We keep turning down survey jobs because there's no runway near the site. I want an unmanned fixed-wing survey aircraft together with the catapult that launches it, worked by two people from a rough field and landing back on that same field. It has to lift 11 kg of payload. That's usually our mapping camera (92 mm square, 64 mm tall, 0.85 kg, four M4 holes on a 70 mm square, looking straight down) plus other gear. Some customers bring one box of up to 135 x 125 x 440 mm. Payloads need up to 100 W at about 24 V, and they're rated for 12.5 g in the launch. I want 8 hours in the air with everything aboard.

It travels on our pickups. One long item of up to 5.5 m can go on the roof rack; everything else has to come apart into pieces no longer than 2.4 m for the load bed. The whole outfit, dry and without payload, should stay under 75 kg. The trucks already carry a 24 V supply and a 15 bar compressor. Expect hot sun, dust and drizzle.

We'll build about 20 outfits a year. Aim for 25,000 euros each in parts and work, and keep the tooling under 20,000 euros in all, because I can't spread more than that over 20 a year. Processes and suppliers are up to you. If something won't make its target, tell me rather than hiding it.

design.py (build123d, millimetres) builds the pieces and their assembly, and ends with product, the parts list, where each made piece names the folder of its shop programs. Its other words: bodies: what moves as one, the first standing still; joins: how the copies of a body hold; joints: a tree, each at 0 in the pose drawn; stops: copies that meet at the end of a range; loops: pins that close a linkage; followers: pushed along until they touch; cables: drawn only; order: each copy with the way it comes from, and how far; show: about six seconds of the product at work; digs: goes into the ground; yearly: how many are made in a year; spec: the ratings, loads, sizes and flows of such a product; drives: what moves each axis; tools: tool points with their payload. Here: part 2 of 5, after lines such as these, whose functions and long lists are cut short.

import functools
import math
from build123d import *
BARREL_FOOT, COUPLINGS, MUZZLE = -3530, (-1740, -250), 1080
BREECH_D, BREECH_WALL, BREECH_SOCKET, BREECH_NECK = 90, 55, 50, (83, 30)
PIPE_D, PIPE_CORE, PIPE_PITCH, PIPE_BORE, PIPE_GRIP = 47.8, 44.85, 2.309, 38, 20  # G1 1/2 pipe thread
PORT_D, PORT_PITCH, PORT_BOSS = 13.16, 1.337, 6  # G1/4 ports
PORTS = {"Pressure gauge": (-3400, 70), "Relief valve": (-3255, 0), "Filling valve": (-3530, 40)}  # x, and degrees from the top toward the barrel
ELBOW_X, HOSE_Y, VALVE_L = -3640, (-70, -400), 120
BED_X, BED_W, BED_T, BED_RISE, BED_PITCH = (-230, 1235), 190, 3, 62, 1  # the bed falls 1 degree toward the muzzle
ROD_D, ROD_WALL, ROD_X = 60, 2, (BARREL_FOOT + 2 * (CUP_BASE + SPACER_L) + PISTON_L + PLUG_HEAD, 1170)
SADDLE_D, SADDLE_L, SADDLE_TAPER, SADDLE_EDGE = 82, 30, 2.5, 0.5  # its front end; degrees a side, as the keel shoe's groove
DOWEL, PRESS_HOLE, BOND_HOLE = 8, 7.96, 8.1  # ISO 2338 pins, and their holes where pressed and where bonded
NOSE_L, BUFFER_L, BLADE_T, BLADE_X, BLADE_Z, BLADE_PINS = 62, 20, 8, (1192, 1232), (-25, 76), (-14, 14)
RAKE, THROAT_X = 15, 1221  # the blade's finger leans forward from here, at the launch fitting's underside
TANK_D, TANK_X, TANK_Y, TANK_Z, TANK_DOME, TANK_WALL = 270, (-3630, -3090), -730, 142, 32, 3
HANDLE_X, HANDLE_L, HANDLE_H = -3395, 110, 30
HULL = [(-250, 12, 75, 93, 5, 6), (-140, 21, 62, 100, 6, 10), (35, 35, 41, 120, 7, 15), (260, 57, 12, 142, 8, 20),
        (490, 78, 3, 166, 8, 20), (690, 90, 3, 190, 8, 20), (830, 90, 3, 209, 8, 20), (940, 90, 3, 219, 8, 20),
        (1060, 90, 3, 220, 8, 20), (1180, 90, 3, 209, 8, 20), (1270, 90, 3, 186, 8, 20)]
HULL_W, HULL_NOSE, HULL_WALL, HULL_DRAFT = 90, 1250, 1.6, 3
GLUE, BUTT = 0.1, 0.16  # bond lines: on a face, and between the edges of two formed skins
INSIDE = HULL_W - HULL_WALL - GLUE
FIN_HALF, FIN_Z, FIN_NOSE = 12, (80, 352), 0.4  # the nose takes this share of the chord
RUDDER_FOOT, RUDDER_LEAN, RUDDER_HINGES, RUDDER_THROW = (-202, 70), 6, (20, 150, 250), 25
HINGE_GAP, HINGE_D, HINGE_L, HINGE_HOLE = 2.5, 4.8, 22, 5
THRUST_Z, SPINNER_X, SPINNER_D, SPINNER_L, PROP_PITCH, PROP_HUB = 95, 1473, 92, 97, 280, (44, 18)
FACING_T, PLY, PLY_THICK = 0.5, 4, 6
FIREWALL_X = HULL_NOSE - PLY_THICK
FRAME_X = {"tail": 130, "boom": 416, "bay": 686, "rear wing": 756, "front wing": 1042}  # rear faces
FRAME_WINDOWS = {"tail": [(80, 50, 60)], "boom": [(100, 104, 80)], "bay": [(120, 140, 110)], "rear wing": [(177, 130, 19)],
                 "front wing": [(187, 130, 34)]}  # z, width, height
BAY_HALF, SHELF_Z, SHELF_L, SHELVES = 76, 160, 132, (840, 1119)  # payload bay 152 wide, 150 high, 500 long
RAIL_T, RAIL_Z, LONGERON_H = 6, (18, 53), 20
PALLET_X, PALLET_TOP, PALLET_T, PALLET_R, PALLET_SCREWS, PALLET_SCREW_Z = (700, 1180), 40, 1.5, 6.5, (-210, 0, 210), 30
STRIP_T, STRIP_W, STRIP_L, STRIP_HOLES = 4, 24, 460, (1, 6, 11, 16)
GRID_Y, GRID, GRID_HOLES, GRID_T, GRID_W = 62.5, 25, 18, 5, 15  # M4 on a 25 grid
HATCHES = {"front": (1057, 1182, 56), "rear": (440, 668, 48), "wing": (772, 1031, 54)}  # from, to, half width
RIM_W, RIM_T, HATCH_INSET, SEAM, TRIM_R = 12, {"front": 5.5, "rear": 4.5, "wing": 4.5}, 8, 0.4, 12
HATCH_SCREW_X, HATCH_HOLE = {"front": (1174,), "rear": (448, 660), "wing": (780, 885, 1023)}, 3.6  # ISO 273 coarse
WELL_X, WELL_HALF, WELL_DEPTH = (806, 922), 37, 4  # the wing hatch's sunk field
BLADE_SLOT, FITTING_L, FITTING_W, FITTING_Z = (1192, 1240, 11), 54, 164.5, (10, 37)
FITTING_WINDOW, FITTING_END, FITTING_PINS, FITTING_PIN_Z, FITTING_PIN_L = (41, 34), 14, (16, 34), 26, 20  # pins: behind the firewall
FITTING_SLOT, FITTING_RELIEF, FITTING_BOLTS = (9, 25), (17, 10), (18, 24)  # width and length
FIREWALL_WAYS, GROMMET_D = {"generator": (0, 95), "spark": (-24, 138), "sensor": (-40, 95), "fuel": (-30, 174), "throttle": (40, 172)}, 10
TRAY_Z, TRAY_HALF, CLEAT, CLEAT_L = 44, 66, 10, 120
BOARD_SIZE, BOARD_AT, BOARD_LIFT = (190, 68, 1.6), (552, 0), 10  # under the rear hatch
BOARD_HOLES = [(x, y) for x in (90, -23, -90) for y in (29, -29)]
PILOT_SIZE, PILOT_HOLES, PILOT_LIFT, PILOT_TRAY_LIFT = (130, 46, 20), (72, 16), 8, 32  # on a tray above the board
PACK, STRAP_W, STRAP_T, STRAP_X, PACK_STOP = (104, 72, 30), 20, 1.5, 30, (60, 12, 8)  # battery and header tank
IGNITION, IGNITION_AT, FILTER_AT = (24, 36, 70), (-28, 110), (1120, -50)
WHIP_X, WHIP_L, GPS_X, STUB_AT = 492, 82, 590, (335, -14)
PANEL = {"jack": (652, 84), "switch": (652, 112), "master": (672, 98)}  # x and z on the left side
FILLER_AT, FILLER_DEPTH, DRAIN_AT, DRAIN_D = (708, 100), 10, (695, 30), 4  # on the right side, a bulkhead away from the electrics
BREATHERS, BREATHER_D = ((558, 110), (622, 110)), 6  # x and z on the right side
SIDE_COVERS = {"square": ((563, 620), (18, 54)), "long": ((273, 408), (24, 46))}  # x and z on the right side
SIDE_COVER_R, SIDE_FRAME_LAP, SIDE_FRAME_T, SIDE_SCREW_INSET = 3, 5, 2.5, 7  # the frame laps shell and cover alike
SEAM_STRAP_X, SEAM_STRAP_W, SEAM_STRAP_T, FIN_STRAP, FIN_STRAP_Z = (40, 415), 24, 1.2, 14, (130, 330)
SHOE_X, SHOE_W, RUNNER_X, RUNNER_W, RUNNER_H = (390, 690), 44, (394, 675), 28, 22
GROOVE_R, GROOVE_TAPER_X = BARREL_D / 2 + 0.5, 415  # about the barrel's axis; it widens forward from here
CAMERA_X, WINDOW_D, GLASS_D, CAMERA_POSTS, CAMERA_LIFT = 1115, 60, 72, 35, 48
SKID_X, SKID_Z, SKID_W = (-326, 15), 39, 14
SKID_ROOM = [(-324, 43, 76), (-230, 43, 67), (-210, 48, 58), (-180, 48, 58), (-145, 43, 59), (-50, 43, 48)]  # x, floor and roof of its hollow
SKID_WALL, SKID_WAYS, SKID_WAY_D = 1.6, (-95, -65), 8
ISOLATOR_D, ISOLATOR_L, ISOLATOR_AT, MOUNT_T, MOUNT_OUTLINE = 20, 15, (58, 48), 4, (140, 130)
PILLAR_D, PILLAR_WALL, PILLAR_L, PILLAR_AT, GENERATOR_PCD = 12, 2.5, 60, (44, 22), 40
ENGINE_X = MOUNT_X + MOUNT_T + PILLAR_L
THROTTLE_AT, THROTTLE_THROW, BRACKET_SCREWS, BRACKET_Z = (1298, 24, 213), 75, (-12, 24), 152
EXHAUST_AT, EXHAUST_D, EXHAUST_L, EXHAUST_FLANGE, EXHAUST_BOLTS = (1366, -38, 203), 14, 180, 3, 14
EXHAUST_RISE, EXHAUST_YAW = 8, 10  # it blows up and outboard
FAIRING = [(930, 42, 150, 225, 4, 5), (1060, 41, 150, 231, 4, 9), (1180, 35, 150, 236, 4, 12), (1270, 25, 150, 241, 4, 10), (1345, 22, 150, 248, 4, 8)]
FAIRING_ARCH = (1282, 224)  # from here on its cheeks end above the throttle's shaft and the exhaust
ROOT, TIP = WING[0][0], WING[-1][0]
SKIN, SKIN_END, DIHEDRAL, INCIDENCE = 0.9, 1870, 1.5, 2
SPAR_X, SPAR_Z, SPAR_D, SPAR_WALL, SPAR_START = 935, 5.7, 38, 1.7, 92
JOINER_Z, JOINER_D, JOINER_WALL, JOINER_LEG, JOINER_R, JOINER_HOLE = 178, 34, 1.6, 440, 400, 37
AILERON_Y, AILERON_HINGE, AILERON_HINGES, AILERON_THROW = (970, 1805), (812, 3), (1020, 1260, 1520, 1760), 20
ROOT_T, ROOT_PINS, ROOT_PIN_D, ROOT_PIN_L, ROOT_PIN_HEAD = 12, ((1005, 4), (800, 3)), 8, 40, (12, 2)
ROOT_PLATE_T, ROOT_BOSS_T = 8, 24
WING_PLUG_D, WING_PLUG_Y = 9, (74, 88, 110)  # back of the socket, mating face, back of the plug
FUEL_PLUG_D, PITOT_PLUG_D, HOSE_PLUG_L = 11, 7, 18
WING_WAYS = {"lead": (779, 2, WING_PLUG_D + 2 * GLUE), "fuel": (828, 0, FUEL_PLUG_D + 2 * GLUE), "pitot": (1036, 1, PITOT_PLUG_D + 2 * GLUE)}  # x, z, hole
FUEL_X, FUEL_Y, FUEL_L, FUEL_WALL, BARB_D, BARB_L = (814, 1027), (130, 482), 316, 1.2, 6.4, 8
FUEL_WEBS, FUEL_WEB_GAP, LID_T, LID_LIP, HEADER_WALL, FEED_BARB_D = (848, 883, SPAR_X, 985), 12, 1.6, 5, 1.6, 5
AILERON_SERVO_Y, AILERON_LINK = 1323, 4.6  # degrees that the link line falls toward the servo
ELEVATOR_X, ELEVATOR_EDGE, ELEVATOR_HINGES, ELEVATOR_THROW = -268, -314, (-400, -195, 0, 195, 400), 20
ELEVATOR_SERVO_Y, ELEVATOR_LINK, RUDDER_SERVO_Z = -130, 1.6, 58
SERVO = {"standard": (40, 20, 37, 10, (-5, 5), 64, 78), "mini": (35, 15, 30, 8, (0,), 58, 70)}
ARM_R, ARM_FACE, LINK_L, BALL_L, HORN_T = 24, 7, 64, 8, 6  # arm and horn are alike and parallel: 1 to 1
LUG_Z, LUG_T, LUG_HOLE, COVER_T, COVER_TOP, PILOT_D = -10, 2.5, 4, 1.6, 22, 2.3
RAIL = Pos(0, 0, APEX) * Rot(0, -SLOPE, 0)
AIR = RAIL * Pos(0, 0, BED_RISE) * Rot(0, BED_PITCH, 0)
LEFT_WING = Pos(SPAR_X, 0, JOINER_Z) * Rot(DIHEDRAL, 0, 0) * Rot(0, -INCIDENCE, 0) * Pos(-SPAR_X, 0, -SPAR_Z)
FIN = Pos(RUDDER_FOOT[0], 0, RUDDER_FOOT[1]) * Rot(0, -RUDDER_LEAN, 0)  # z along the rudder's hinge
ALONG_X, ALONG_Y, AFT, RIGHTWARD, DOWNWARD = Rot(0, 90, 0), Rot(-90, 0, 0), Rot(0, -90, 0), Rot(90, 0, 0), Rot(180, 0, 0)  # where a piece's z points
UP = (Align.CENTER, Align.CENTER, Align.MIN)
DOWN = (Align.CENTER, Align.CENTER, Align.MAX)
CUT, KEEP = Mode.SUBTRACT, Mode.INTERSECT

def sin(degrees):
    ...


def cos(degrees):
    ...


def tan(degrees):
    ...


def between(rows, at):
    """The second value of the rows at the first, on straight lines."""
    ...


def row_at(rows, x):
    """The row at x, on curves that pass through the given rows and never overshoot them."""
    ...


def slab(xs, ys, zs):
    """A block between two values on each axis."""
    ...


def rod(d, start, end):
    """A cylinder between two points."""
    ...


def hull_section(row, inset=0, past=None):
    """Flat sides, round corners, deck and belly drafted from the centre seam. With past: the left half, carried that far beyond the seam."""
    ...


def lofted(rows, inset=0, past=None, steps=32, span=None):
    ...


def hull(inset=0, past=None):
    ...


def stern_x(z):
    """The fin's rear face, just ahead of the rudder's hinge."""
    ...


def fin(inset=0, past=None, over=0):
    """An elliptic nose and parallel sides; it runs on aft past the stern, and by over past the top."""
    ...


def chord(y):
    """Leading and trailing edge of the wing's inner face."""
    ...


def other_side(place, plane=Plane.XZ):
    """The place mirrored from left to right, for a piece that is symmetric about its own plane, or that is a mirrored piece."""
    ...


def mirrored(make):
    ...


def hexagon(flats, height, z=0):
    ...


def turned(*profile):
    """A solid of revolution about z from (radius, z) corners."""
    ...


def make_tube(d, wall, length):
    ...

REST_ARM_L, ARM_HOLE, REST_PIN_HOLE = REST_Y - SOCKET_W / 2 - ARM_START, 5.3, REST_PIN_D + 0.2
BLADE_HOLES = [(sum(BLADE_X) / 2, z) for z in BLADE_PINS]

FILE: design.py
def make_launch_blade():
    """Stands up through the bed and hooks into the fitting in the aircraft's belly, which sits on its shoulder; it drops out once the rod has left the muzzle.
    The push acts 112 below the centre of mass and lifts the nose with up to 0.24 of itself; the rake holds the nose down with 0.27."""
    (rear, front), (bottom, top), lean = BLADE_X, BLADE_Z, tan(RAKE + BED_PITCH)
    throat = (RAIL.inverse() * AIR * Pos(THROAT_X - 0.1, 0, FITTING_Z[0] - 0.2)).position
    with BuildPart() as blade:
        with BuildSketch() as outline:
            Polygon((rear, bottom), (front, bottom), (front, throat.Z - (front - throat.X) * tan(BED_PITCH)), (throat.X, throat.Z), (throat.X + (top - throat.Z) * lean, top),
                    (rear + (top - ROD_D / 2) * lean, top), (rear, ROD_D / 2), align=None)
            fillet(outline.vertices().group_by(Axis.Y)[-1], 4)
            with Locations((throat.X, throat.Z)):
                Circle(1.5, mode=CUT)  # relief
            with Locations(*BLADE_HOLES):
                Circle(DOWEL / 2, mode=CUT)
        extrude(amount=BLADE_T)
    return blade.part


OUTLET = (RAIL * Pos(ELBOW_X, 0, 0)).position  # the air line runs along y from here
ELBOW_REACH = BARREL_FOOT - BREECH_WALL - ELBOW_X


def make_elbow():
    """Street elbow: male toward +x, female toward -y."""
    bend = 34
    with BuildPart() as elbow:
        with BuildSketch(Plane.YZ.offset(bend)) as bore:
            Circle(28)
            Circle(PIPE_BORE / 2, mode=CUT)
        revolve(axis=Axis((bend, -bend, 0), (0, 0, 1)), revolution_arc=90)
        add(rod(56, (bend, 0, 0), (ELBOW_REACH, 0, 0)))
        add(rod(PIPE_D, (ELBOW_REACH, 0, 0), (ELBOW_REACH + PIPE_GRIP, 0, 0)))
        add(rod(62, (0, -bend, 0), (0, HOSE_Y[0], 0)))
        add([rod(PIPE_BORE, (bend, 0, 0), (ELBOW_REACH + PIPE_GRIP, 0, 0)), rod(PIPE_BORE, (0, -bend, 0), (0, HOSE_Y[0], 0))], mode=CUT)
        add(rod(PIPE_D, (0, HOSE_Y[0] + PIPE_GRIP + 4, 0), (0, HOSE_Y[0], 0)), mode=CUT)
    return elbow.part


HOSE_D, HOSE_BORE, TAIL_L, TAIL_HEX = 56, 42, 66, 16


def make_hose_tail():
    """Male thread, hexagon and crimped ferrule."""
    with BuildPart() as tail:
        Cylinder(PIPE_D / 2, PIPE_GRIP, align=DOWN)
        add(hexagon(55, TAIL_HEX - 3))
        with Locations((0, 0, TAIL_HEX - 3)):
            Cylinder(HOSE_D / 2 + 2, TAIL_L - TAIL_HEX + 3, align=UP)
        with Locations((0, 0, TAIL_HEX)):
            add(make_tube(HOSE_D, (HOSE_D - HOSE_BORE) / 2, TAIL_L), mode=CUT)
        Hole(PIPE_BORE / 2)
    return tail.part


def make_air_hose():
    return make_tube(HOSE_D, (HOSE_D - HOSE_BORE) / 2, HOSE_Y[0] - HOSE_Y[1] - 2 * TAIL_HEX)


BALL_D, STEM_D, LEVER_Z, LEVER = 62, 14, 54, (170, 20, 5)
BLEED_D, LOCK_X = 6, 26


def make_valve_body():
    """While it is shut, the barrel breathes through the ball and the side port: the rod goes home by hand, and a weeping seat builds no pressure."""
    with BuildPart() as body:
        with Locations(ALONG_Y):
            Cylinder(38, VALVE_L - 44)
            add(hexagon(56, VALVE_L, -VALVE_L / 2))
        Cylinder(14, LEVER_Z - 4, align=UP)
        with Locations((0, 0, LEVER_Z - 8)):
            Cylinder(33, 4, align=UP)
        with Locations((24, -LEVER[1] / 2 - 3, LEVER_Z - 4), (-LEVER[1] / 2 - 3, 24, LEVER_Z - 4)):
            Cylinder(3, 9, align=UP)  # the lever's stops
        Sphere(BALL_D / 2 + 0.05, rotation=(90, 0, 0), mode=CUT)
        Cylinder(STEM_D / 2 + 0.05, LEVER_Z, align=UP, mode=CUT)
        with Locations(ALONG_Y):
            Hole(PIPE_BORE / 2)
        with Locations(Pos(0, VALVE_L / 2, 0) * ALONG_Y, Pos(0, -VALVE_L / 2, 0) * RIGHTWARD):
            Hole(PIPE_D / 2, PIPE_GRIP + 4)
        add([rod(BLEED_D, (0, 0, 0), (BALL_D, 0, 0)), rod(REST_PIN_HOLE, (LOCK_X, 0, LEVER_Z - 10), (LOCK_X, 0, LEVER_Z))], mode=CUT)
    return body.part


def make_valve_lever():
    """Ball, stem and lever, shut: the lever lies across the pipe, and the safety pin locks it there."""
    with BuildPart() as lever:
        Sphere(BALL_D / 2, rotation=(0, 90, 0))
        Cylinder(STEM_D / 2, LEVER_Z + LEVER[2] + 4, align=UP)
        with BuildSketch(Plane.XY.offset(LEVER_Z)):
            with Locations((LEVER[0] / 2 - LEVER[1] / 2, 0)):
                SlotOverall(*LEVER[:2])
        extrude(amount=LEVER[2])
        with Locations(ALONG_X):
            Cylinder(PIPE_BORE / 2, 2 * BALL_D, mode=CUT)
        add([rod(BLEED_D, (0, 0, 0), (0, BALL_D, 0)), rod(REST_PIN_HOLE, (LOCK_X, 0, LEVER_Z), (LOCK_X, 0, LEVER_Z + LEVER[2]))], mode=CUT)
    return lever.part


TANK = Pos(sum(TANK_X) / 2, TANK_Y, TANK_Z)
TANK_OUTLET = Vector(OUTLET.X, HOSE_Y[1] - VALVE_L, OUTLET.Z) - TANK.position
TANK_PORTS = {name: Pos(x - TANK.position.X, 0, 0) * Rot(-angle, 0, 0) * Pos(0, 0, TANK_D / 2 + PORT_BOSS) for name, (x, angle) in PORTS.items()}


def make_air_tank():
    half = (TANK_X[1] - TANK_X[0]) / 2 - TANK_DOME
    with BuildSketch() as outside:
        Rectangle(2 * half, TANK_D)
        with Locations((half, 0), (-half, 0)):
            Ellipse(TANK_DOME, TANK_D / 2)
        split(bisect_by=Plane.XZ, keep=Keep.BOTTOM)
    with BuildSketch() as inside:
        Rectangle(2 * half, TANK_D - 2 * TANK_WALL)
        with Locations((half, 0), (-half, 0)):
            Ellipse(TANK_DOME - TANK_WALL, TANK_D / 2 - TANK_WALL)
        split(bisect_by=Plane.XZ, keep=Keep.BOTTOM)
    start = Vector(TANK_OUTLET.X, 90, TANK_OUTLET.Z)
    with BuildPart() as tank:
        revolve(outside.sketch, Axis.X)
        with Locations(*[Pos(s * (half - 8), 0, 0) * ALONG_X for s in (1, -1)]):
            Torus(TANK_D / 2 - 1.5, 3)  # the heads' weld seams
        with Locations((half - 70, 0, -TANK_Z), (70 - half, 0, -TANK_Z)):
            Box(30, 130, 30, align=UP)  # feet
        with BuildSketch(Plane.XZ):
            with Locations((HANDLE_X - TANK.position.X, TANK_D / 2)):
                RectangleRounded(HANDLE_L, 2 * HANDLE_H, 16)
                RectangleRounded(HANDLE_L - 8, 2 * HANDLE_H - 8, 12, mode=CUT)
        extrude(amount=10, both=True)  # handle
        add([rod(60, start, TANK_OUTLET), rod(PIPE_D, TANK_OUTLET, TANK_OUTLET + (0, PIPE_GRIP, 0))])
        revolve(inside.sketch, Axis.X, mode=CUT)
        add(rod(PIPE_BORE, start, TANK_OUTLET + (0, PIPE_GRIP, 0)), mode=CUT)
        with Locations(*TANK_PORTS.values()):
            Cylinder(12, 14, align=DOWN)
            Hole(PORT_D / 2, 15)
    return tank.part


def port_stem():
    with BuildPart() as stem:
        Cylinder(PORT_D / 2, 10, align=DOWN)
        add(hexagon(17, 10))
    return stem.part


def make_pressure_gauge():  # on the side where the operator kneels
    with BuildPart() as gauge:
        add(port_stem())
        with Locations((0, 0, 10)):
            Cylinder(25, 22, align=UP)
        with Locations((0, 0, 32)):
            Hole(22, 2)
    return gauge.part


def make_relief_valve():
    with BuildPart() as valve:
        add(port_stem())
        Cylinder(7, 28, align=UP)
        with Locations((0, 0, 28)):
            Cylinder(12, 12, align=UP)  # lifting knob
        fillet(valve.edges().sort_by(Axis.Z)[-1], 3)
    return valve.part


def make_filling_valve():
    with BuildPart() as valve:
        add(port_stem())
        Cylinder(8, 30, align=UP)
        add(rod(13, (0, 0, 21), (-32, 0, 21)))
    return valve.part


# ================================================================ Servos and linkages
# A linkage's frame: z along the servo's shaft, the hinge at x = LINK_L, arm and horn toward +y.

def link_frame(hinge, aft, outward, fall=0):
    """fall: degrees by which the servo lies further out than the hinge."""
    return Plane(hinge, x_dir=aft, z_dir=Vector(aft).cross(Vector(outward))).location * Rot(0, 0, -fall) * Pos(-LINK_L, 0, 0)


AILERON_LINKAGE = link_frame((AILERON_HINGE[0], AILERON_SERVO_Y, AILERON_HINGE[1]), (-1, 0, 0), (0, 0, -1), AILERON_LINK)  # in the left wing
RUDDER_LINKAGE = link_frame((0, 0, RUDDER_SERVO_Z), (-1, 0, 0), (0, 1, 0))  # in the fin, before it is mirrored to the right side
ELEVATOR_LINKAGE = link_frame((ELEVATOR_X, ELEVATOR_SERVO_Y, 0), (-1, 0, 0), (0, 0, -1), ELEVATOR_LINK)
THROTTLE_LINKAGE = link_frame(THROTTLE_AT, (0, 0, 1), (1, 0, 0))


def servo_middle(size):
    return SERVO[size][0] / 2 - SERVO[size][3]


def cover_seat(size):
    return SERVO[size][1] / 2 + 0.3


def lug_holes(size):
    """From the middle of the case."""
    return [(s * (SERVO[size][0] / 2 + LUG_HOLE), y) for s in (1, -1) for y in SERVO[size][4]]


def cover_holes(size):
    length, depth = SERVO[size][5:]
    return [Pos(s * (length / 2 - 6), cover_seat(size) + COVER_T, z) * ALONG_Y for s in (1, -1) for z in (COVER_TOP - 5, COVER_TOP + 5 - depth)]


def cover_window(linkage, size):
    """Place, length and depth of the skin's window round a servo cover."""
    length, depth = SERVO[size][5:]
    return linkage * Pos(servo_middle(size), cover_seat(size) + COVER_T / 2, COVER_TOP - depth / 2), length + 1.2, depth + 1.2


def make_servo(size):
    length, width, height = SERVO[size][:3]
    with BuildPart() as case:
        with Locations((servo_middle(size), 0, 0)):
            Box(length, width, height, align=DOWN)
        fillet(case.edges().filter_by(Axis.Z), 1.5)
        with BuildSketch(Plane.XY.offset(LUG_Z)):
            with Locations((servo_middle(size), 0)):
                Rectangle(length + 14, width - 2)
                with Locations(*lug_holes(size)):
                    Circle(1.6, mode=CUT)
        extrude(amount=LUG_T)
        Cylinder(6.5, 1.5, align=UP)
        with Locations((0, 0, 1.5)):
            Hole(3.05, 10)
    return case.part


def lever(shaft):
    """A 6 mm shaft with an arm that is tapped M3."""
    with BuildPart() as arm:
        with BuildSketch(Plane.XY.offset(ARM_FACE)):
            Circle(6)
            with Locations((0, ARM_R / 2)):
                SlotCenterToCenter(ARM_R, 7, rotation=90)
            with Locations((0, ARM_R)):
                Circle(1.5, mode=CUT)
        extrude(amount=-4)
        with Locations((0, 0, ARM_FACE)):
            Cylinder(3, ARM_FACE + shaft, align=DOWN)
    return arm.part


def make_servo_arm():
    return lever(8.4)


def make_throttle_lever():
    return lever(29.9)


def make_link_ball():
    with BuildPart() as ball:
        add(turned((1.55, 0), (3.2, 0), (3.2, 1.9), (2.5, 1.9), (2.5, 6.1), (3.2, 6.1), (3.2, BALL_L), (1.55, BALL_L)))
    return ball.part


def make_rod_end():
    with BuildPart() as end:
        Cylinder(4.5, 4)
        add(slab((3, 8), (-2, 2), (-1.8, 1.8)))
        add(rod(5.6, (7, 0, 0), (18, 0, 0)))
        Hole(2.55)
        add(rod(3, (8, 0, 0), (18, 0, 0)), mode=CUT)  # M3
    return end.part


def make_push_rod():
    with BuildPart() as push:
        Cylinder(1.5, LINK_L - 20, align=DOWN)
    return push.part


def make_servo_cover(size="standard"):
    """The servo is screwed to its two posts and comes out with it. The slot suits the shaft at either end."""
    case, width, *_, length, depth = SERVO[size]
    seat = cover_seat(size)
    with BuildPart() as cover:
        with BuildSketch(Plane.XZ.offset(-seat)):
            with Locations((0, COVER_TOP - depth / 2)):
                RectangleRounded(length, depth, 3)
            with Locations((0, ARM_FACE - 2)):
                SlotOverall(2 * servo_middle(size) + 26, 5.4, mode=CUT)
        extrude(amount=-COVER_T)
        add([slab((s * (case / 2 + 0.4), s * (case / 2 + 8)), (1.5 - width / 2, seat), (LUG_Z - 11, LUG_Z)) for s in (1, -1)])
        with Locations(*[(x, y, LUG_Z) for x, y in lug_holes(size)]):
            Hole(PILOT_D / 2, 12)
        with Locations(*cover_holes(size)):
            Hole(1.6, COVER_T + 1)
    return cover.part


def make_elevator_servo_cover():
    return make_servo_cover("mini")


def servo_box(room, linkage, size):
    """A frame between two skins, with a seat and four pilot holes for the cover, and a window for the lead."""
    case, width, height, *_, length, depth = SERVO[size]
    place, bottom = linkage * Pos(servo_middle(size), 0, 0), COVER_TOP - depth
    with BuildPart() as box:
        add(place * slab((-length / 2 - 4, length / 2 + 4), (-30, 30), (bottom - 4, COVER_TOP + 4)))
        add(room, mode=KEEP)
        with Locations(place):
            add(slab((-case / 2 - 9.5, case / 2 + 9.5), (-40, 40), (-height - 6, ARM_FACE + 3.5)), mode=CUT)
            add(slab((-length / 2 - 0.3, length / 2 + 0.3), (cover_seat(size), 40), (bottom - 0.3, COVER_TOP + 0.3)), mode=CUT)
            add(slab((-length, 0), (-4.5, 4.5), (-height - 3, LUG_Z - 2)), mode=CUT)
            add(slab((12 - length / 2, length / 2 - 12), (-4.5, 4.5), (bottom - 5, COVER_TOP + 5)), mode=CUT)
            with Locations(*cover_holes(size)):
                Hole(PILOT_D / 2, 12)
    return box.part


def horn_blade(face):
    """About the hinge; face gives the height of the control surface at a distance behind it."""
    with BuildPart() as blade:
        with BuildSketch():
            Polygon((5.5, face(5.5)), (30, face(30)), (30, face(30) + 2), (2.5, ARM_R + 3.5), (-3.5, ARM_R - 2.5), align=None)
            with Locations((0, ARM_R)):
                Circle(4.5)
                Circle(2, mode=CUT)  # M3 heat-set insert
        extrude(amount=HORN_T / 2, both=True)
    return blade.part


def horn(face):
    with BuildPart() as piece:
        add(horn_blade(face))
        with BuildSketch():
            Polygon((6, face(6)), (33, face(33)), (33, face(33) + 1.5), (6, face(6) + 1.5), align=None)
        extrude(amount=11, both=True)  # spreads the load
    return piece.part


HORN = Pos(LINK_L, 0, ARM_FACE - HORN_T / 2)


def horn_face(linkage, points):
    seen = [((linkage * HORN).inverse() * Pos(p)).position for p in points]
    return lambda x: between([(p.X, p.Y + GLUE) for p in seen], x)


def make_aileron_horn():
    y = (AILERON_LINKAGE * HORN).position.Y
    return horn(horn_face(AILERON_LINKAGE, [wedge(x, y, -1) for x in (AILERON_HINGE[0], chord(y)[1])]))


def make_elevator_horn():
    return horn(horn_face(ELEVATOR_LINKAGE, [(x, 0, z) for x, z in ELEVATOR_SECTION if z < 0]))


def make_hinge_fork():
    """Pinned hinge point: z is the pin, the shank is bonded into the fixed surface."""
    with BuildPart() as fork:
        add(rod(HINGE_D, (HINGE_GAP, 0, 0), (HINGE_L, 0, 0)))
        with BuildSketch():
            Circle(2.2)
            Rectangle(3, 2.4, align=(Align.MIN, Align.CENTER))
        extrude(amount=2, both=True)
        add(slab((-3, HINGE_GAP), (-3, 3), (-0.9, 0.9)), mode=CUT)
        Cylinder(0.8, 4)
    return fork.part


def make_hinge_tongue():
    with BuildPart() as tongue:
        add(rod(HINGE_D, (-HINGE_GAP, 0, 0), (-HINGE_L, 0, 0)))
        with BuildSketch():
            Circle(2.2)
            Rectangle(3, 2.4, align=(Align.MAX, Align.CENTER))
            Circle(0.85, mode=CUT)
        extrude(amount=0.8, both=True)
    return tongue.part


# ================================================================ Fuselage

def deck_z(x, y=0):
    return row_at(HULL, x)[3] - abs(y) * tan(HULL_DRAFT)


def on_side(x, z):
    """On the left side's outer face, z outward and x upward."""
    half = lambda at: row_at(HULL, at)[1]
    return Plane((x, half(x), z), x_dir=(0, 0, 1), z_dir=(half(x - 1) - half(x + 1), 2, 0)).location


def panel(name):
    return on_side(*PANEL[name])


PANEL_HOLES = {"jack": 8.2, "switch": 6.2, "master": 6.2}
FILLER, BREATHER_SEATS = other_side(on_side(*FILLER_AT)), [other_side(on_side(*at)) for at in BREATHERS]

SIDE_HOLES = [((LEFT_WING * Pos(x, HULL_W - 1, z)).position, d) for x, z, d in [*WING_WAYS.values(), *[(*p, ROOT_PIN_D + 1) for p in ROOT_PINS]]]
JOINER_WAY = (LEFT_WING * Pos(SPAR_X, HULL_W - 1, SPAR_Z)).position


@functools.cache
def shell():
    """The left half of fuselage and fin, with the openings that both halves have."""
    with BuildPart() as half:
        add([hull(0, 0), fin(0, 0)])
        add(hull(HULL_WALL, 10), mode=CUT)
        add(fin(HULL_WALL, 10, 10), mode=CUT)
        add(slab((HULL[0][0] - 10, HULL_NOSE), (BUTT / 2, 2 * HULL_W), (-10, FIN_Z[1] + 10)), mode=KEEP)
        add(FIN * slab((-100, HINGE_GAP), (-50, 50), (-50, 400)), mode=CUT)
        with BuildSketch(Plane.XZ):
            with Locations((sum(PALLET_X) / 2, SEAM)):
                RectangleRounded(PALLET_X[1] - PALLET_X[0] + 2 * SEAM, 2 * PALLET_TOP, TRIM_R)
            with Locations((JOINER_WAY.X, JOINER_WAY.Z)):
                Circle(JOINER_HOLE / 2)
        extrude(amount=2 * HULL_W, both=True, mode=CUT)
        add([slab((start, end), (-1, width), (THRUST_Z, 300)) for start, end, width in HATCHES.values()], mode=CUT)
        add(slab(BLADE_SLOT[:2], (-1, BLADE_SLOT[2]), (-10, 20)), mode=CUT)
        add([rod(d, p + (0, 3, 0), p - (0, 6, 0)) for p, d in SIDE_HOLES], mode=CUT)
        add(rod(DRAIN_D, (*DRAIN_AT, 0), (*DRAIN_AT, 12)), mode=CUT)
    return half.part


def make_left_shell():
    with BuildPart() as half:
        add(shell())
        for name, d in PANEL_HOLES.items():
            with Locations(panel(name) * Pos(0, 0, 1)):
                Hole(d / 2, 5)
    return half.part


STUB = Plane((*STUB_AT, deck_z(*STUB_AT)), z_dir=(deck_z(STUB_AT[0] - 1) - deck_z(STUB_AT[0] + 1), -2 * tan(HULL_DRAFT), 2)).location
RIGHT_HOLES = [(STUB, 6.2), (FILLER, 10.2), *[(seat, BREATHER_D + 0.2) for seat in BREATHER_SEATS]]


def side_window(name, more=0):
    """A side cover's opening, grown by more, in x and z."""
    (rear, front), (bottom, top) = SIDE_COVERS[name]
    with BuildSketch() as window:
        with Locations(((rear + front) / 2, (bottom + top) / 2)):
            RectangleRounded(front - rear + 2 * more, top - bottom + 2 * more, max(SIDE_COVER_R + more, 2))
    return window.face()


def side_prism(name, more=0):
    return Solid.extrude(Plane.XZ.offset(HULL_W / 2) * side_window(name, more), (0, -HULL_W, 0))


def make_right_shell():
    place, length, depth = cover_window(RUDDER_LINKAGE, "standard")
    with BuildPart() as half:
        add(shell())
        with BuildSketch(Plane(FIN * place * ALONG_Y)):
            RectangleRounded(length, depth, 3)
        extrude(amount=5, both=True, mode=CUT)
        mirror(about=Plane.XZ, mode=Mode.REPLACE)
        for place, d in RIGHT_HOLES:
            with Locations(place * Pos(0, 0, 1)):
                Hole(d / 2, 6)
        add([side_prism(name) for name in SIDE_COVERS], mode=CUT)
    return half.part


def seam_strap(zs):
    """Laps both shells inside their seam."""
    with BuildPart() as strap:
        add(slab(SEAM_STRAP_X, (-SEAM_STRAP_W / 2, SEAM_STRAP_W / 2), zs))
        add(hull(HULL_WALL + GLUE), mode=KEEP)
        add(hull(HULL_WALL + GLUE + SEAM_STRAP_T), mode=CUT)
        with Locations(STUB):
            Cylinder(7, 12, mode=CUT)
    return strap.part


def make_keel_strap():
    return seam_strap((0, FIN_Z[0]))


def make_deck_strap():
    return seam_strap((FIN_Z[0], 200))


def make_keel_shoe():
    """Carries the tail's 700 N; it is also the keel's landing strip. Its runner hangs through the bed, with a groove about the rod's axis:
    the straight rear end rides on the barrel, and at the muzzle the taper takes the saddle along on the rod, so the tail keeps its height."""
    (rear, front), (heel, toe), barrel = SHOE_X, RUNNER_X, Plane(AIR.inverse() * RAIL)
    with BuildPart() as shoe:
        with BuildSketch():
            with Locations(((rear + front) / 2, 0)):
                RectangleRounded(front - rear, SHOE_W, 10)
        extrude(amount=10)
        chamfer(shoe.edges().group_by(Axis.Z)[0], 1.5)
        with BuildSketch():
            with Locations(((heel + toe) / 2, 0)):
                RectangleRounded(toe - heel, RUNNER_W, 4)
        extrude(amount=-RUNNER_H)
        with BuildSketch(barrel):
            Polygon((rear, 0), (toe + 1, 0), (toe + 1, GROOVE_R + (toe + 1 - GROOVE_TAPER_X) * tan(SADDLE_TAPER)), (GROOVE_TAPER_X, GROOVE_R), (rear, GROOVE_R), align=None)
        revolve(axis=Axis(barrel.origin, barrel.x_dir), mode=CUT)
        add(hull(-GLUE), mode=CUT)
    return shoe.part


def side_screws(name):
    """Where the two heads bear."""
    (rear, front), zs = SIDE_COVERS[name]
    return [other_side(on_side(x, sum(zs) / 2)) * Pos(0, 0, -0.3) for x in (rear + SIDE_SCREW_INSET, front - SIDE_SCREW_INSET)]


def side_cover(name):
    """Lies flush in a window of the shell. The square one opens the room under the avionics tray, the long one the tail cone with the tail's leads."""
    with BuildPart() as cover:
        add(side_prism(name, -SEAM))
        add(hull(), mode=KEEP)
        add(hull(HULL_WALL + GLUE), mode=CUT)
        with Locations(*side_screws(name)):
            Cylinder(3.2, 2, align=UP, mode=CUT)
            Hole(1.7, 3)
    return cover.part


def side_frame(name):
    """Bonded behind the window; the cover lies on its ledge."""
    with BuildPart() as backing:
        add(side_prism(name, SIDE_FRAME_LAP))
        add([side_prism(name, -SIDE_FRAME_LAP), hull(HULL_WALL + GLUE + SIDE_FRAME_T)], mode=CUT)
        with Locations(*side_screws(name)):
            Cylinder(4.5, 10, align=DOWN)
            Hole(PILOT_D / 2, 12)
        add(hull(HULL_WALL + GLUE), mode=KEEP)
    return backing.part


def make_square_cover_frame():
    return side_frame("square")


def make_long_cover_frame():
    return side_frame("long")


def make_square_cover():
    return side_cover("square")


def make_long_cover():
    return side_cover("long")


def make_breather():
    with BuildPart() as plug_body:
        add(turned((0, -7), (BREATHER_D / 2, -7), (BREATHER_D / 2, 0), (4.5, 0), (4.5, 0.8), (3, 1.6), (0, 1.6)))
        Hole(1.25)
    return plug_body.part


def hull_face(x, inset=HULL_WALL + GLUE):
    """The room inside the shells at x, laid flat."""
    return Plane.YZ.offset(x).to_local_coords(Face(hull_section(row_at(HULL, x), inset)))


def frame(name):
    x = FRAME_X[name]
    narrow = min(x, x + PLY, key=lambda at: hull_face(at).area)
    with BuildPart() as plate:
        with BuildSketch():
            add(hull_face(narrow))
            if SEAM_STRAP_X[0] < x < SEAM_STRAP_X[1]:
                Rectangle(SEAM_STRAP_W + 2 * GLUE, 4 * SHELF_Z, mode=CUT)
                add(hull_face(narrow, HULL_WALL + 2 * GLUE + SEAM_STRAP_T))
            for z, width, height in FRAME_WINDOWS[name]:
                with Locations((0, z)):
                    RectangleRounded(width, height, 8, mode=CUT)
            if "wing" in name:  # an arch over the payload bay, standing on the rails and notched for the longerons
                Rectangle(2 * BAY_HALF, 2 * SHELF_Z, mode=CUT)
                Rectangle(4 * HULL_W, 2 * RAIL_Z[1], mode=CUT)
                with Locations((INSIDE, SHELF_Z - LONGERON_H / 2), (-INSIDE, SHELF_Z - LONGERON_H / 2)):
                    Rectangle(2 * RAIL_T + 2 * GLUE, LONGERON_H + 2 * GLUE, mode=CUT)
        extrude(amount=PLY)
    return plate.part


def make_tail_frame():
    return frame("tail")


def make_boom_frame():
    return frame("boom")


def make_bay_frame():
    return frame("bay")


def make_rear_wing_frame():
    return frame("rear wing")


def make_front_wing_frame():
    return frame("front wing")


ISOLATORS = [(s * ISOLATOR_AT[0], THRUST_Z + t * ISOLATOR_AT[1]) for s in (1, -1) for t in (1, -1)]
FITTING_HOLES = [(s * FITTING_BOLTS[0], FITTING_BOLTS[1]) for s in (1, -1)]


def fire_plate(thickness):
    with BuildPart() as plate:
        with BuildSketch():
            add(hull_face(HULL_NOSE, HULL_WALL + 2 * GLUE))
            with Locations(*ISOLATORS, *FITTING_HOLES):
                Circle(3.3, mode=CUT)
            with Locations(*FIREWALL_WAYS.values()):
                Circle(GROMMET_D / 2, mode=CUT)
        extrude(amount=thickness)
    return plate.part


def make_firewall():
    return fire_plate(PLY_THICK)


def make_firewall_facing():
    return fire_plate(FACING_T)


RAIL_START = FRAME_X["bay"] + PLY
RAIL_L = FIREWALL_X - RAIL_START
PALLET = Pos(sum(PALLET_X) / 2, 0, STRIP_T)
RAIL_HOLES = [(PALLET.position.X + x - RAIL_START, PALLET_SCREW_Z - sum(RAIL_Z) / 2) for x in PALLET_SCREWS]
RAIL_PINS = [(RAIL_L - x, FITTING_PIN_Z - sum(RAIL_Z) / 2) for x in FITTING_PINS]


def stick(length, width, height):
    with BuildPart() as bar:
        Box(length, width, height, align=(Align.MIN, Align.CENTER, Align.CENTER))
    return bar.part


def make_pallet_rail():
    """Takes the launch thrust from the fitting's pins, and leads it to the pallet and along the shell."""
    with BuildPart() as rail:
        add(stick(RAIL_L, RAIL_T, RAIL_Z[1] - RAIL_Z[0]))
        with Locations(*[Pos(x, 0, z) * ALONG_Y for x, z in RAIL_HOLES]):
            Hole(2)  # M4
        with Locations(*[Pos(x, 0, z) * ALONG_Y for x, z in RAIL_PINS]):
            Hole(BOND_HOLE / 2)
    return rail.part


def make_longeron():
    return stick(RAIL_L, RAIL_T, LONGERON_H)


def make_tray_cleat():
    return stick(CLEAT_L, CLEAT, CLEAT)


def make_pack_stop():
    """Before and behind the battery and the header tank, against launch and landing."""
    return stick(*PACK_STOP)


def make_shelf():
    with BuildPart() as shelf:
        with BuildSketch():
            Rectangle(SHELF_L, 2 * INSIDE - 1)
            with GridLocations(2 * STRAP_X, PACK[1] + 4, 2, 2):
                RectangleRounded(STRAP_W + 2, 4, 1, mode=CUT)
            RectangleRounded(30, 44, 8, mode=CUT)
        extrude(amount=PLY)
    return shelf.part


def corners(half_x, half_y, at=(0, 0)):
    return [(at[0] + s * half_x, at[1] + t * half_y) for s in (1, -1) for t in (1, -1)]


TRAY_X = (FRAME_X["boom"] + PLY, FRAME_X["bay"])


def make_avionics_tray():
    with BuildPart() as tray:
        with BuildSketch():
            with Locations((sum(TRAY_X) / 2, 0)):
                Rectangle(TRAY_X[1] - TRAY_X[0], 2 * TRAY_HALF + 2)
            with Locations(*[(BOARD_AT[0] + x, BOARD_AT[1] + y) for x, y in BOARD_HOLES]):
                Circle(1.7, mode=CUT)
            with Locations(BOARD_AT):
                RectangleRounded(150, 40, 10, mode=CUT)
                with GridLocations(0, 100, 1, 2):
                    SlotOverall(200, 16, mode=CUT)
        extrude(amount=PLY)
    return tray.part


def make_autopilot_tray():
    """Stands on the board's four corners, narrow enough for the leads to rise beside it; it and the board come out through the rear hatch."""
    with BuildPart() as tray:
        with BuildSketch():
            RectangleRounded(2 * PILOT_HOLES[0] + 12, PILOT_SIZE[1], 4)
            for inner, outer in zip(corners(*PILOT_HOLES), corners(*BOARD_HOLES[0])):
                SlotCenterPoint((Vector(inner) + outer) / 2, outer, 10)
            with Locations(*corners(*PILOT_HOLES), *corners(*BOARD_HOLES[0])):
                Circle(1.7, mode=CUT)
            SlotOverall(110, 18, mode=CUT)
        extrude(amount=PLY)
    return tray.part


NUT_SEAT = INSIDE - ROOT_PLATE_T + 1  # along the wing


@functools.cache
def make_left_root_plate():
    """Takes the joiner and the root pins."""
    start, end, step = FRAME_X["rear wing"] + PLY + GLUE, FRAME_X["front wing"] - GLUE, SHELVES[0] + SHELF_L / 2 + 1
    with BuildPart() as plate:
        add(slab((start, end), (INSIDE - ROOT_PLATE_T, INSIDE), (SHELF_Z + PLY + GLUE, 240)))
        add(slab((step, 2 * SPAR_X - step), (INSIDE - ROOT_BOSS_T, INSIDE), (SHELF_Z + GLUE, 240)))
        add(hull(HULL_WALL + GLUE / 2), mode=KEEP)
        for x, z, d in [(SPAR_X, SPAR_Z, JOINER_D + 0.3), *WING_WAYS.values(), *[(*p, ROOT_PIN_D + 0.3) for p in ROOT_PINS]]:
            add(LEFT_WING * rod(d, (x, 50, z), (x, ROOT, z)), mode=CUT)
        x, z = ROOT_PINS[0]
        add(LEFT_WING * rod(19, (x, 60, z), (x, NUT_SEAT, z)), mode=CUT)
    return plate.part


def make_right_root_plate():
    return mirrored(make_left_root_plate)


JOINER_BEND = JOINER_R * tan(DIHEDRAL)  # from the centre line to where the legs begin


def make_wing_joiner():
    """Bent to the dihedral; each wing's spar slides over one leg, with 0.6 of play for the 0.3 that a leg bows in the quench."""
    leg = lambda s, at: (0, s * at * cos(DIHEDRAL), at * sin(DIHEDRAL))
    with BuildPart() as joiner:
        with BuildLine() as path:
            Line(leg(-1, JOINER_LEG), leg(-1, JOINER_BEND))
            TangentArc(leg(-1, JOINER_BEND), leg(1, JOINER_BEND), tangent=(0, cos(DIHEDRAL), -sin(DIHEDRAL)))
            Line(leg(1, JOINER_BEND), leg(1, JOINER_LEG))
        with BuildSketch(Plane(leg(-1, JOINER_LEG), z_dir=leg(-1, 1))):
            Circle(JOINER_D / 2)
            Circle(JOINER_D / 2 - JOINER_WALL, mode=CUT)
        sweep(path=path.line)
    return joiner.part


FITTING_THREAD, FITTING_DRILL = 15, 19
FITTING_WINDOW_X = FITTING_W / 2 - FITTING_END - FITTING_WINDOW[0] / 2
THROAT = Pos(0, FIREWALL_X - THROAT_X, FITTING_Z[0] - FITTING_Z[1]) * Rot(RAKE, 0, 0)  # in the fitting, z up the raked face


def blade_slot():
    """Close on the blade's flanks, and wider in front, where the cutter's corners must clear it."""
    with BuildSketch() as slot:
        RectangleRounded(*FITTING_RELIEF, 4.2, align=(Align.CENTER, Align.MIN))
        RectangleRounded(*FITTING_SLOT, 4.2, align=(Align.CENTER, Align.MIN))
    return slot.sketch


def make_launch_fitting():
    """A beam between the pallet rails; the blade hooks into its raked slot. The origin is on the firewall, at its top; y points aft."""
    slot = THROAT * blade_slot()
    with BuildPart() as fitting:
        with BuildSketch():
            with Locations((0, FITTING_L / 2)):
                RectangleRounded(FITTING_W, FITTING_L, 3)
                with GridLocations(2 * FITTING_WINDOW_X, 0, 2, 1):
                    RectangleRounded(*FITTING_WINDOW, 4.5, mode=CUT)
        extrude(amount=FITTING_Z[0] - FITTING_Z[1])
        extrude(slot, FITTING_L, both=True, mode=CUT)
        with Locations(*[Pos(x, 0, z - FITTING_Z[1]) * RIGHTWARD for x, z in FITTING_HOLES]):
            Hole(3, FITTING_THREAD)  # M6
            Hole(2.5, FITTING_DRILL)
        with Locations(*[Pos(s * FITTING_W / 2, y, FITTING_PIN_Z - FITTING_Z[1]) * ALONG_X for s in (1, -1) for y in FITTING_PINS]):
            Hole(PRESS_HOLE / 2, FITTING_END + 4)
    return fitting.part


def hatch_screws(name):
    """Where the heads bear."""
    half = HATCHES[name][2] - HATCH_INSET
    return [Vector(x, s * half, round(deck_z(x, half) - 2.2, 1)) for x in HATCH_SCREW_X[name] for s in (1, -1)]


def deck_patch(opening, more, outer, inner):
    """The deck between two depths under its outer face, over an opening grown by more."""
    start, end, half = opening
    with BuildPart() as patch:
        add(slab((start - more, end + more), (-half - more, half + more), (THRUST_Z + 30, 300)))
        add(hull(outer), mode=KEEP)
        add(hull(inner), mode=CUT)
    return patch.part


def hatch_rim(name):
    start, end, half = HATCHES[name]
    with BuildPart() as rim:
        add(deck_patch(HATCHES[name], RIM_W - 2, HULL_WALL + GLUE, HULL_WALL + GLUE + RIM_T[name]))
        add(slab((start + RIM_W, end - RIM_W), (RIM_W - half, half - RIM_W), (0, 300)), mode=CUT)
        with Locations(*hatch_screws(name)):
            with Locations((0, 0, -0.8)):
                Cylinder(6.8, 9, align=DOWN)
            with Locations((0, 0, -2)):
                Cylinder(4.9, 10, align=UP, mode=CUT)
            Hole(2, 12)  # M3 heat-set insert
    return rim.part


def hatch(name, start=None, end=None):
    """A flush lid for an opening, or for the part of it between start and end."""
    rear, front, half = HATCHES[name]
    rear, front = start or rear, end or front
    with BuildPart() as lid:
        add(deck_patch((rear, front, half), -SEAM, 0, HULL_WALL))
        with Locations(*[seat for seat in hatch_screws(name) if rear < seat.X < front]):
            with Locations((0, 0, -2)):
                Cylinder(4.5, 3.3, align=UP)
            Cylinder(3.3, 10, align=UP, mode=CUT)
            Hole(HATCH_HOLE / 2, 3)
    return lid.part


def make_front_hatch_rim():
    return hatch_rim("front")


def make_rear_hatch_rim():
    return hatch_rim("rear")


def make_wing_hatch_rim():
    return hatch_rim("wing")


def fairing_body():
    """One ramp from the wing to the cylinder head. Its floor is the lid over the wings' nuts and the battery; its nose roofs the carburettor."""
    start, end = FAIRING[0][0], FAIRING[-1][0]
    arch_x, arch_z = FAIRING_ARCH
    decks = [(HATCHES["wing"][1] - SEAM, HATCHES["front"][0] + SEAM), (HATCHES["front"][1] - SEAM, end)]  # where it stands over the shells
    with BuildPart() as fairing:
        add(lofted(FAIRING, steps=12, span=(start + 3, end)))
        add([lofted(FAIRING, HULL_WALL, steps=12, span=(start + 3 + HULL_WALL, end + 1)), hull(HULL_WALL / 2)], mode=CUT)
        add([hull(-SEAM) & slab(xs, (-HULL_W, HULL_W), (THRUST_Z, 300)) for xs in decks], mode=CUT)
        with BuildSketch(Plane.XZ) as arch:
            Polygon((HULL_NOSE, THRUST_Z), (end + 5, THRUST_Z), (end + 5, arch_z), (arch_x, arch_z), (HULL_NOSE, deck_z(HULL_NOSE) + 4), align=None)
            fillet(arch.vertices().group_by(Axis.Y)[-1].sort_by(Axis.X)[0], 20)
        extrude(amount=HULL_W, both=True, mode=CUT)
        add([hatch("wing", start=start), hatch("front")])
    return fairing.part


FAIRING_BUILD = Rot(0, -30, 0) * Pos(-FAIRING[0][0], 0, -FAIRING[0][3])


def make_fairing():
    """Stands nose up, as it is sintered."""
    with BuildPart() as fairing:
        with Locations(FAIRING_BUILD):
            add(fairing_body())
    return fairing.part


def make_wing_hatch():
    """Sunk between the wings, behind the fairing, over the root couplings and the header tank."""
    well = (*WELL_X, WELL_HALF)
    with BuildPart() as lid:
        add(hatch("wing", end=FAIRING[0][0]))
        add(deck_patch(well, HULL_WALL, HULL_WALL / 2, WELL_DEPTH + HULL_WALL))
        add(deck_patch(well, 0, -SEAM, WELL_DEPTH), mode=CUT)
    return lid.part


WHIP = Pos(WHIP_X, 0, round(deck_z(WHIP_X)) + 2)
GPS = Pos(GPS_X, 0, round(deck_z(GPS_X)) - 6)
WHIP_PAD, GPS_D = 7, 38


def make_rear_hatch():
    with BuildPart() as lid:
        add(hatch("rear"))
        with Locations(WHIP):
            Cylinder(12, WHIP_PAD, align=DOWN)
            Hole(5.2)
        add(Part() + GPS * slab((-GPS_D / 2, GPS_D / 2), (-GPS_D / 2, GPS_D / 2), (0, 12)) & hull(HULL_WALL / 2))
    return lid.part


PALLET_L = PALLET_X[1] - PALLET_X[0]
GRID_X = [(k - (GRID_HOLES - 1) / 2) * GRID for k in range(GRID_HOLES)]
STRIP_SCREWS = [(GRID_X[k], s * GRID_Y) for s in (1, -1) for k in STRIP_HOLES]
WINDOW_X = CAMERA_X - PALLET.position.X


def make_payload_pallet():
    """The belly between the wings; it carries the payload and drops out on six screws."""
    with BuildPart() as pallet:
        with BuildSketch(Plane.YZ):
            with Locations((0, PALLET_TOP)):
                RectangleRounded(2 * (INSIDE + PALLET_T), 2 * PALLET_TOP, PALLET_R + PALLET_T)
                RectangleRounded(2 * INSIDE, 2 * (PALLET_TOP - PALLET_T), PALLET_R, mode=CUT)
        extrude(amount=PALLET_L / 2, both=True)
        with BuildSketch(Plane.XZ):
            RectangleRounded(PALLET_L, 2 * (PALLET_TOP - STRIP_T), TRIM_R)
            with Locations(*[(x, PALLET_SCREW_Z - STRIP_T) for x in PALLET_SCREWS]):
                Circle(2.25, mode=CUT)
        extrude(amount=2 * HULL_W, both=True, mode=KEEP)
        with Locations(*STRIP_SCREWS):
            Cylinder(2.25, 2 * PALLET_T, align=UP, mode=CUT)
        with Locations((WINDOW_X, 0)):
            Hole(WINDOW_D / 2)
    return pallet.part


def make_wear_strip():
    with BuildPart() as strip:
        with BuildSketch():
            SlotOverall(STRIP_L, STRIP_W)
        extrude(amount=-STRIP_T)
        with Locations(*[(GRID_X[k], 0) for k in STRIP_HOLES]):
            CounterSinkHole(2.25, 4.6, counter_sink_angle=90)
    return strip.part


def make_payload_rail():
    with BuildPart() as rail:
        Box(GRID * GRID_HOLES, GRID_W, GRID_T, align=UP)
        with Locations(*[(x, 0) for x in GRID_X]):
            Hole(2)  # M4
    return rail.part


MOUNT_PLATE_T, GASKET_T, GLASS_T = 4, 2.5, 3
CAMERA_SCREWS = corners(1.5 * GRID, GRID_Y)


def make_camera_mount():
    """Bridges the payload rails, and presses the window glass on its gasket."""
    with BuildPart() as mount:
        with BuildSketch():
            RectangleRounded(4 * GRID, 2 * GRID_Y + GRID_W, 8)
            with Locations(*CAMERA_SCREWS):
                Circle(2.25, mode=CUT)
        extrude(amount=MOUNT_PLATE_T)
        Cylinder(GLASS_D / 2 + 4, GRID_T - 0.5, align=DOWN)
        Cylinder(GLASS_D / 2 + 0.25, GRID_T, align=DOWN, mode=CUT)
        with Locations(*corners(CAMERA_POSTS, CAMERA_POSTS)):
            Cylinder(6.5, CAMERA_LIFT, align=UP)
            Cylinder(4, CAMERA_LIFT - 5, align=UP, mode=CUT)
            Hole(2.25)
        Hole(WINDOW_D / 2 + 2)
    return mount.part


def make_window_gasket():
    return make_tube(GLASS_D, (GLASS_D - WINDOW_D) / 2, GASKET_T)


def make_window_glass():
    return make_tube(GLASS_D, 0, GLASS_T)


def make_survey_camera():
    with BuildPart() as camera:
        Box(92, 92, 64, align=UP)
        fillet(camera.edges().filter_by(Axis.Z), 6)
        Cylinder(28, CAMERA_LIFT - 6, align=DOWN)
        with Locations(*corners(CAMERA_POSTS, CAMERA_POSTS)):
            Cylinder(2, 10, align=UP, mode=CUT)
    return camera.part


def make_tail_skid():
    """Hollow, but nearly solid at the stern, where it is bent most."""
    stern = stern_x(RUDDER_FOOT[1])
    with BuildPart() as skid:
        with BuildSketch(Plane.XZ):
            Polygon((SKID_X[0], SKID_Z), (SKID_X[1] - 8, SKID_Z), (SKID_X[1], SKID_Z + 3), (SKID_X[1], SKID_Z + 9), (stern, RUDDER_FOOT[1] + 2),
                    (stern, RUDDER_FOOT[1] - 3), (SKID_X[0], RUDDER_FOOT[1] + 8), align=None)
        extrude(amount=SKID_W / 2, both=True)
        add(hull(-GLUE) & slab((stern - 1, HULL_NOSE), (-50, 50), (0, 200)), mode=CUT)
        with BuildSketch(Plane.XZ):
            Polygon(*[(x, floor) for x, floor, _ in SKID_ROOM], *[(x, roof) for x, _, roof in reversed(SKID_ROOM)], align=None)
        extrude(amount=SKID_W / 2 - SKID_WALL, both=True, mode=CUT)
        with Locations(*[(x, 0, SKID_ROOM[-1][2]) for x in SKID_WAYS]):
            Cylinder(SKID_WAY_D / 2, 30, align=UP, mode=CUT)  # they let the powder out, and the belly closes them
    return skid.part


# ================================================================ Electrics and fuel

def make_power_board():
    with BuildPart() as board:
        with BuildSketch():
            Rectangle(*BOARD_SIZE[:2])
            with Locations(*BOARD_HOLES):
                Circle(1.6, mode=CUT)
        extrude(amount=BOARD_SIZE[2])
    return board.part


def make_board_spacer():
    with BuildPart() as spacer:
        add(hexagon(5.5, BOARD_LIFT))
        Hole(1.5)
    return spacer.part


def make_tray_spacer():
    with BuildPart() as spacer:
        add(hexagon(5.5, PILOT_TRAY_LIFT))
        Cylinder(1.5, 6, align=DOWN)
        with Locations((0, 0, PILOT_TRAY_LIFT)):
            Hole(1.5, 9)
    return spacer.part


def isolator(d, length, thread, stud):
    with BuildPart() as mount:
        Cylinder(d / 2, length, align=UP)
        add(rod(thread, (0, 0, -stud), (0, 0, length + stud)))
    return mount.part


def make_autopilot_isolator():
    return isolator(8, PILOT_LIFT, 3, 8)


def make_engine_isolator():
    return isolator(ISOLATOR_D, ISOLATOR_L, 6, 18)


def make_autopilot():
    with BuildPart() as case:
        Box(*PILOT_SIZE, align=UP)
        fillet(case.edges().filter_by(Axis.Z), 4)
        with BuildSketch():
            RectangleRounded(2 * PILOT_HOLES[0] + 10, PILOT_SIZE[1] - 4, 4)
            with Locations(*corners(*PILOT_HOLES)):
                Circle(1.7, mode=CUT)
        extrude(amount=2)
        with Locations(*[(x, y, PILOT_SIZE[2]) for x, y in PILOT_PORTS.values()]):
            Cylinder(3.5, 6, align=UP)  # keyed plugs, SMA sockets and air nipples
    return case.part


PILOT_PORTS = {"whip": (-24, 0), "stub": (-58, -12), "board": (-44, 8), "gps": (4, 0), "left pitot": (56, 14), "right pitot": (56, -14), "camera": (58, 0)}


def pack(inset, start, end):
    """The section of battery and header tank."""
    with BuildPart() as block:
        with BuildSketch(Plane.YZ.offset(start)):
            with Locations((0, PACK[2] / 2)):
                RectangleRounded(PACK[1] - 2 * inset, PACK[2] - 2 * inset, 4 - inset)
        extrude(amount=end - start)
    return block.part


HEADER_FRONT = PACK[0] / 2


def make_battery():
    return pack(0, -HEADER_FRONT, HEADER_FRONT)


FUEL_INLET = (LEFT_WING * Pos(WING_WAYS["fuel"][0], WING_PLUG_Y[0] - BARB_L, WING_WAYS["fuel"][1])).position - (SHELVES[0], 0, SHELF_Z + PLY)
PICK_UP, FEED, RISER_TOP = Vector(-43, -20, 4), Vector(HEADER_FRONT, -20, PACK[2] - 6), (44, 31.5, 24.6)
HEADER_BARBS = {"left": ((FUEL_INLET.X, PACK[1] / 2, FUEL_INLET.Z), (0, 1, 0)), "right": ((FUEL_INLET.X, -PACK[1] / 2, FUEL_INLET.Z), (0, -1, 0)),
                "engine": (FEED, (FEED - PICK_UP).normalized()), "filler": ((-HEADER_FRONT, -20, 13), (-1, 0, 0))}


def barb(root, way, d=BARB_D):
    """A hose nipple with a ridge; the hose's wire tie behind it is left out."""
    return Plane(root, z_dir=way).location * turned((0, -1), (d / 2, -1), (d / 2, 4), (d / 2 + 0.5, 4), (d / 2, BARB_L), (0, BARB_L))


def make_header_tank():
    """The wings' lines rise to its highest corner, so that filling drives the air out through them and it stays 95 % full or more.
    The engine draws from the rear of its floor, which is wet in the launch and the climb. It is cleaned and lined before its lid goes on."""
    front, tip = HEADER_FRONT - HEADER_WALL, FEED + HEADER_BARBS["engine"][1] * BARB_L
    with BuildPart() as tank:
        add(pack(0, LID_T - HEADER_FRONT, HEADER_FRONT))
        add(pack(HEADER_WALL, -HEADER_FRONT, front), mode=CUT)
        add([rod(FEED_BARB_D + 0.6, PICK_UP, FEED - HEADER_BARBS["engine"][1] * 0.8), barb(*HEADER_BARBS["engine"], FEED_BARB_D)])
        add(rod(3, PICK_UP, tip), mode=CUT)
        for s, name in ((1, "left"), (-1, "right")):
            foot, top = Vector(FUEL_INLET.X, s * RISER_TOP[1], FUEL_INLET.Z), Vector(RISER_TOP[0], s * RISER_TOP[1], RISER_TOP[2])
            add([rod(BARB_D, foot, top), barb(*HEADER_BARBS[name]), slab((foot.X - 4, foot.X + 4), (foot.Y - s * 4, foot.Y + s * 3.5), (1, foot.Z + 4))])
            add([rod(4, foot, top), rod(4.4, foot - (0, s * 2.4, 0), (foot.X, s * (PACK[1] / 2 + BARB_L), foot.Z))], mode=CUT)
    return tank.part


def make_header_lid():
    face, (at, way) = LID_T - HEADER_FRONT, HEADER_BARBS["filler"]
    with BuildPart() as lid:
        add(pack(HEADER_WALL + GLUE, face - 1, face + LID_LIP))
        add(pack(HEADER_WALL + GLUE + FUEL_WALL, face - 1, face + LID_LIP), mode=CUT)
        add([pack(0, -HEADER_FRONT, face), barb(at, way, FEED_BARB_D)])
        add(rod(3, Vector(at) - Vector(way) * LID_T, Vector(at) + Vector(way) * BARB_L), mode=CUT)
    return lid.part


def make_strap():
    with BuildPart() as strap:
        with BuildSketch(Plane.YZ) as band:
            with Locations((0, (PACK[2] + PLY) / 2)):
                Rectangle(PACK[1] + 2 * STRAP_T, PACK[2] + PLY + 2 * STRAP_T)
                fillet(band.vertices().group_by(Axis.Y)[-1], 5)
                Rectangle(PACK[1], PACK[2] + PLY, mode=CUT)
        extrude(amount=STRAP_W / 2, both=True)
    return strap.part


def make_fuel_filter():
    with BuildPart() as body:
        Box(14, 16, 6, align=UP)  # its clip
        add([rod(14, (-16, 0, 10), (16, 0, 10)), rod(4.5, (-24, 0, 10), (24, 0, 10))])
    return body.part

def make_ignition_module():
    with BuildPart() as module:
        Box(*IGNITION, align=(Align.MAX, Align.CENTER, Align.CENTER))
        fillet(module.edges().filter_by(Axis.X), 3)
    return module.part


def make_ground_jack():
    with BuildPart() as jack:
        add(turned((0, -13), (3.25, -13), (3.25, -8), (4, -8), (4, 0), (5, 0), (5, 2), (2.75, 2), (2.75, -6), (0, -6)))
    return jack.part


def make_toggle_switch():
    with BuildPart() as switch:
        Box(13, 8, 12, align=DOWN)
        Cylinder(3, 9, align=UP)
        add(rod(2.8, (0, 0, 7), (1.5, 0, 19)))
    return switch.part


def make_fuel_filler():
    """Shuts itself when the probe is drawn. It goes in from inside, with its nipple upward."""
    with BuildPart() as filler:
        add(turned((0, -FILLER_DEPTH - 3), (5, -FILLER_DEPTH - 3), (5, -2), (8, -2), (8, 0), (5, 0), (5, 9), (2.5, 9), (2.5, 5), (0, 5)))
        add(rod(FEED_BARB_D, (0, 0, -FILLER_DEPTH), (14, 0, -FILLER_DEPTH)))
    return filler.part


def root_socket(d, nipple=False):
    length = WING_PLUG_Y[1] - WING_PLUG_Y[0]
    with BuildPart() as socket:
        Cylinder(d / 2, length, align=DOWN)
        Hole(d / 2 - 1.1, 7)
        if nipple:
            add(barb((0, 0, -length), (0, 0, -1)))
    return socket.part


def root_plug(d, length, nipple=False):
    """Mates as the wing slides home."""
    with BuildPart() as plug_body:
        Cylinder(d / 2, length, align=UP)
        Cylinder(d / 2 - 1.2, 6.5, align=DOWN)
        chamfer(plug_body.edges().sort_by(Axis.Z)[0], 0.8)
        if nipple:
            add(barb((0, 0, length), (0, 0, 1)))
    return plug_body.part


def make_wing_socket():
    return root_socket(WING_PLUG_D)


def make_wing_plug():
    return root_plug(WING_PLUG_D, WING_PLUG_Y[2] - WING_PLUG_Y[1])


def make_fuel_socket():
    """Socket and plug each shut as the wing is drawn off."""
    return root_socket(FUEL_PLUG_D, nipple=True)


def make_fuel_plug():
    return root_plug(FUEL_PLUG_D, HOSE_PLUG_L, nipple=True)


def make_pitot_socket():
    return root_socket(PITOT_PLUG_D)


def make_pitot_plug():
    return root_plug(PITOT_PLUG_D, HOSE_PLUG_L)


def make_whip_antenna():
    with BuildPart() as whip:
        add(turned((0, -16), (5, -16), (5, 0), (8, 0), (8, 3), (3.5, 18), (2, 24), (2, WHIP_L - 1), (1, WHIP_L), (0, WHIP_L)))
    return whip.part


def make_stub_antenna():
    with BuildPart() as stub:
        add(turned((0, -9), (3, -9), (3, 0), (4, 0), (4, 24), (2.5, 27), (0, 27)))
    return stub.part


def make_gps_antenna():
    with BuildPart() as puck:
        Box(GPS_D, GPS_D, 11, align=DOWN)
        fillet(puck.edges().filter_by(Axis.Z), 6)
    return puck.part


# ================================================================ Engine bay

ENGINE = Pos(ENGINE_X, 0, THRUST_Z)
EXHAUST = Pos(EXHAUST_AT) * Rot(0, 0, EXHAUST_YAW) * Rot(0, EXHAUST_RISE - 90, 0)  # z along the pipe
CARB = Pos(THROTTLE_AT[0], 0, THROTTLE_AT[2])
PILLARS = corners(*PILLAR_AT)
GENERATOR_SCREWS = [(GENERATOR_PCD / 2 * cos(a), GENERATOR_PCD / 2 * sin(a)) for a in range(45, 360, 90)]
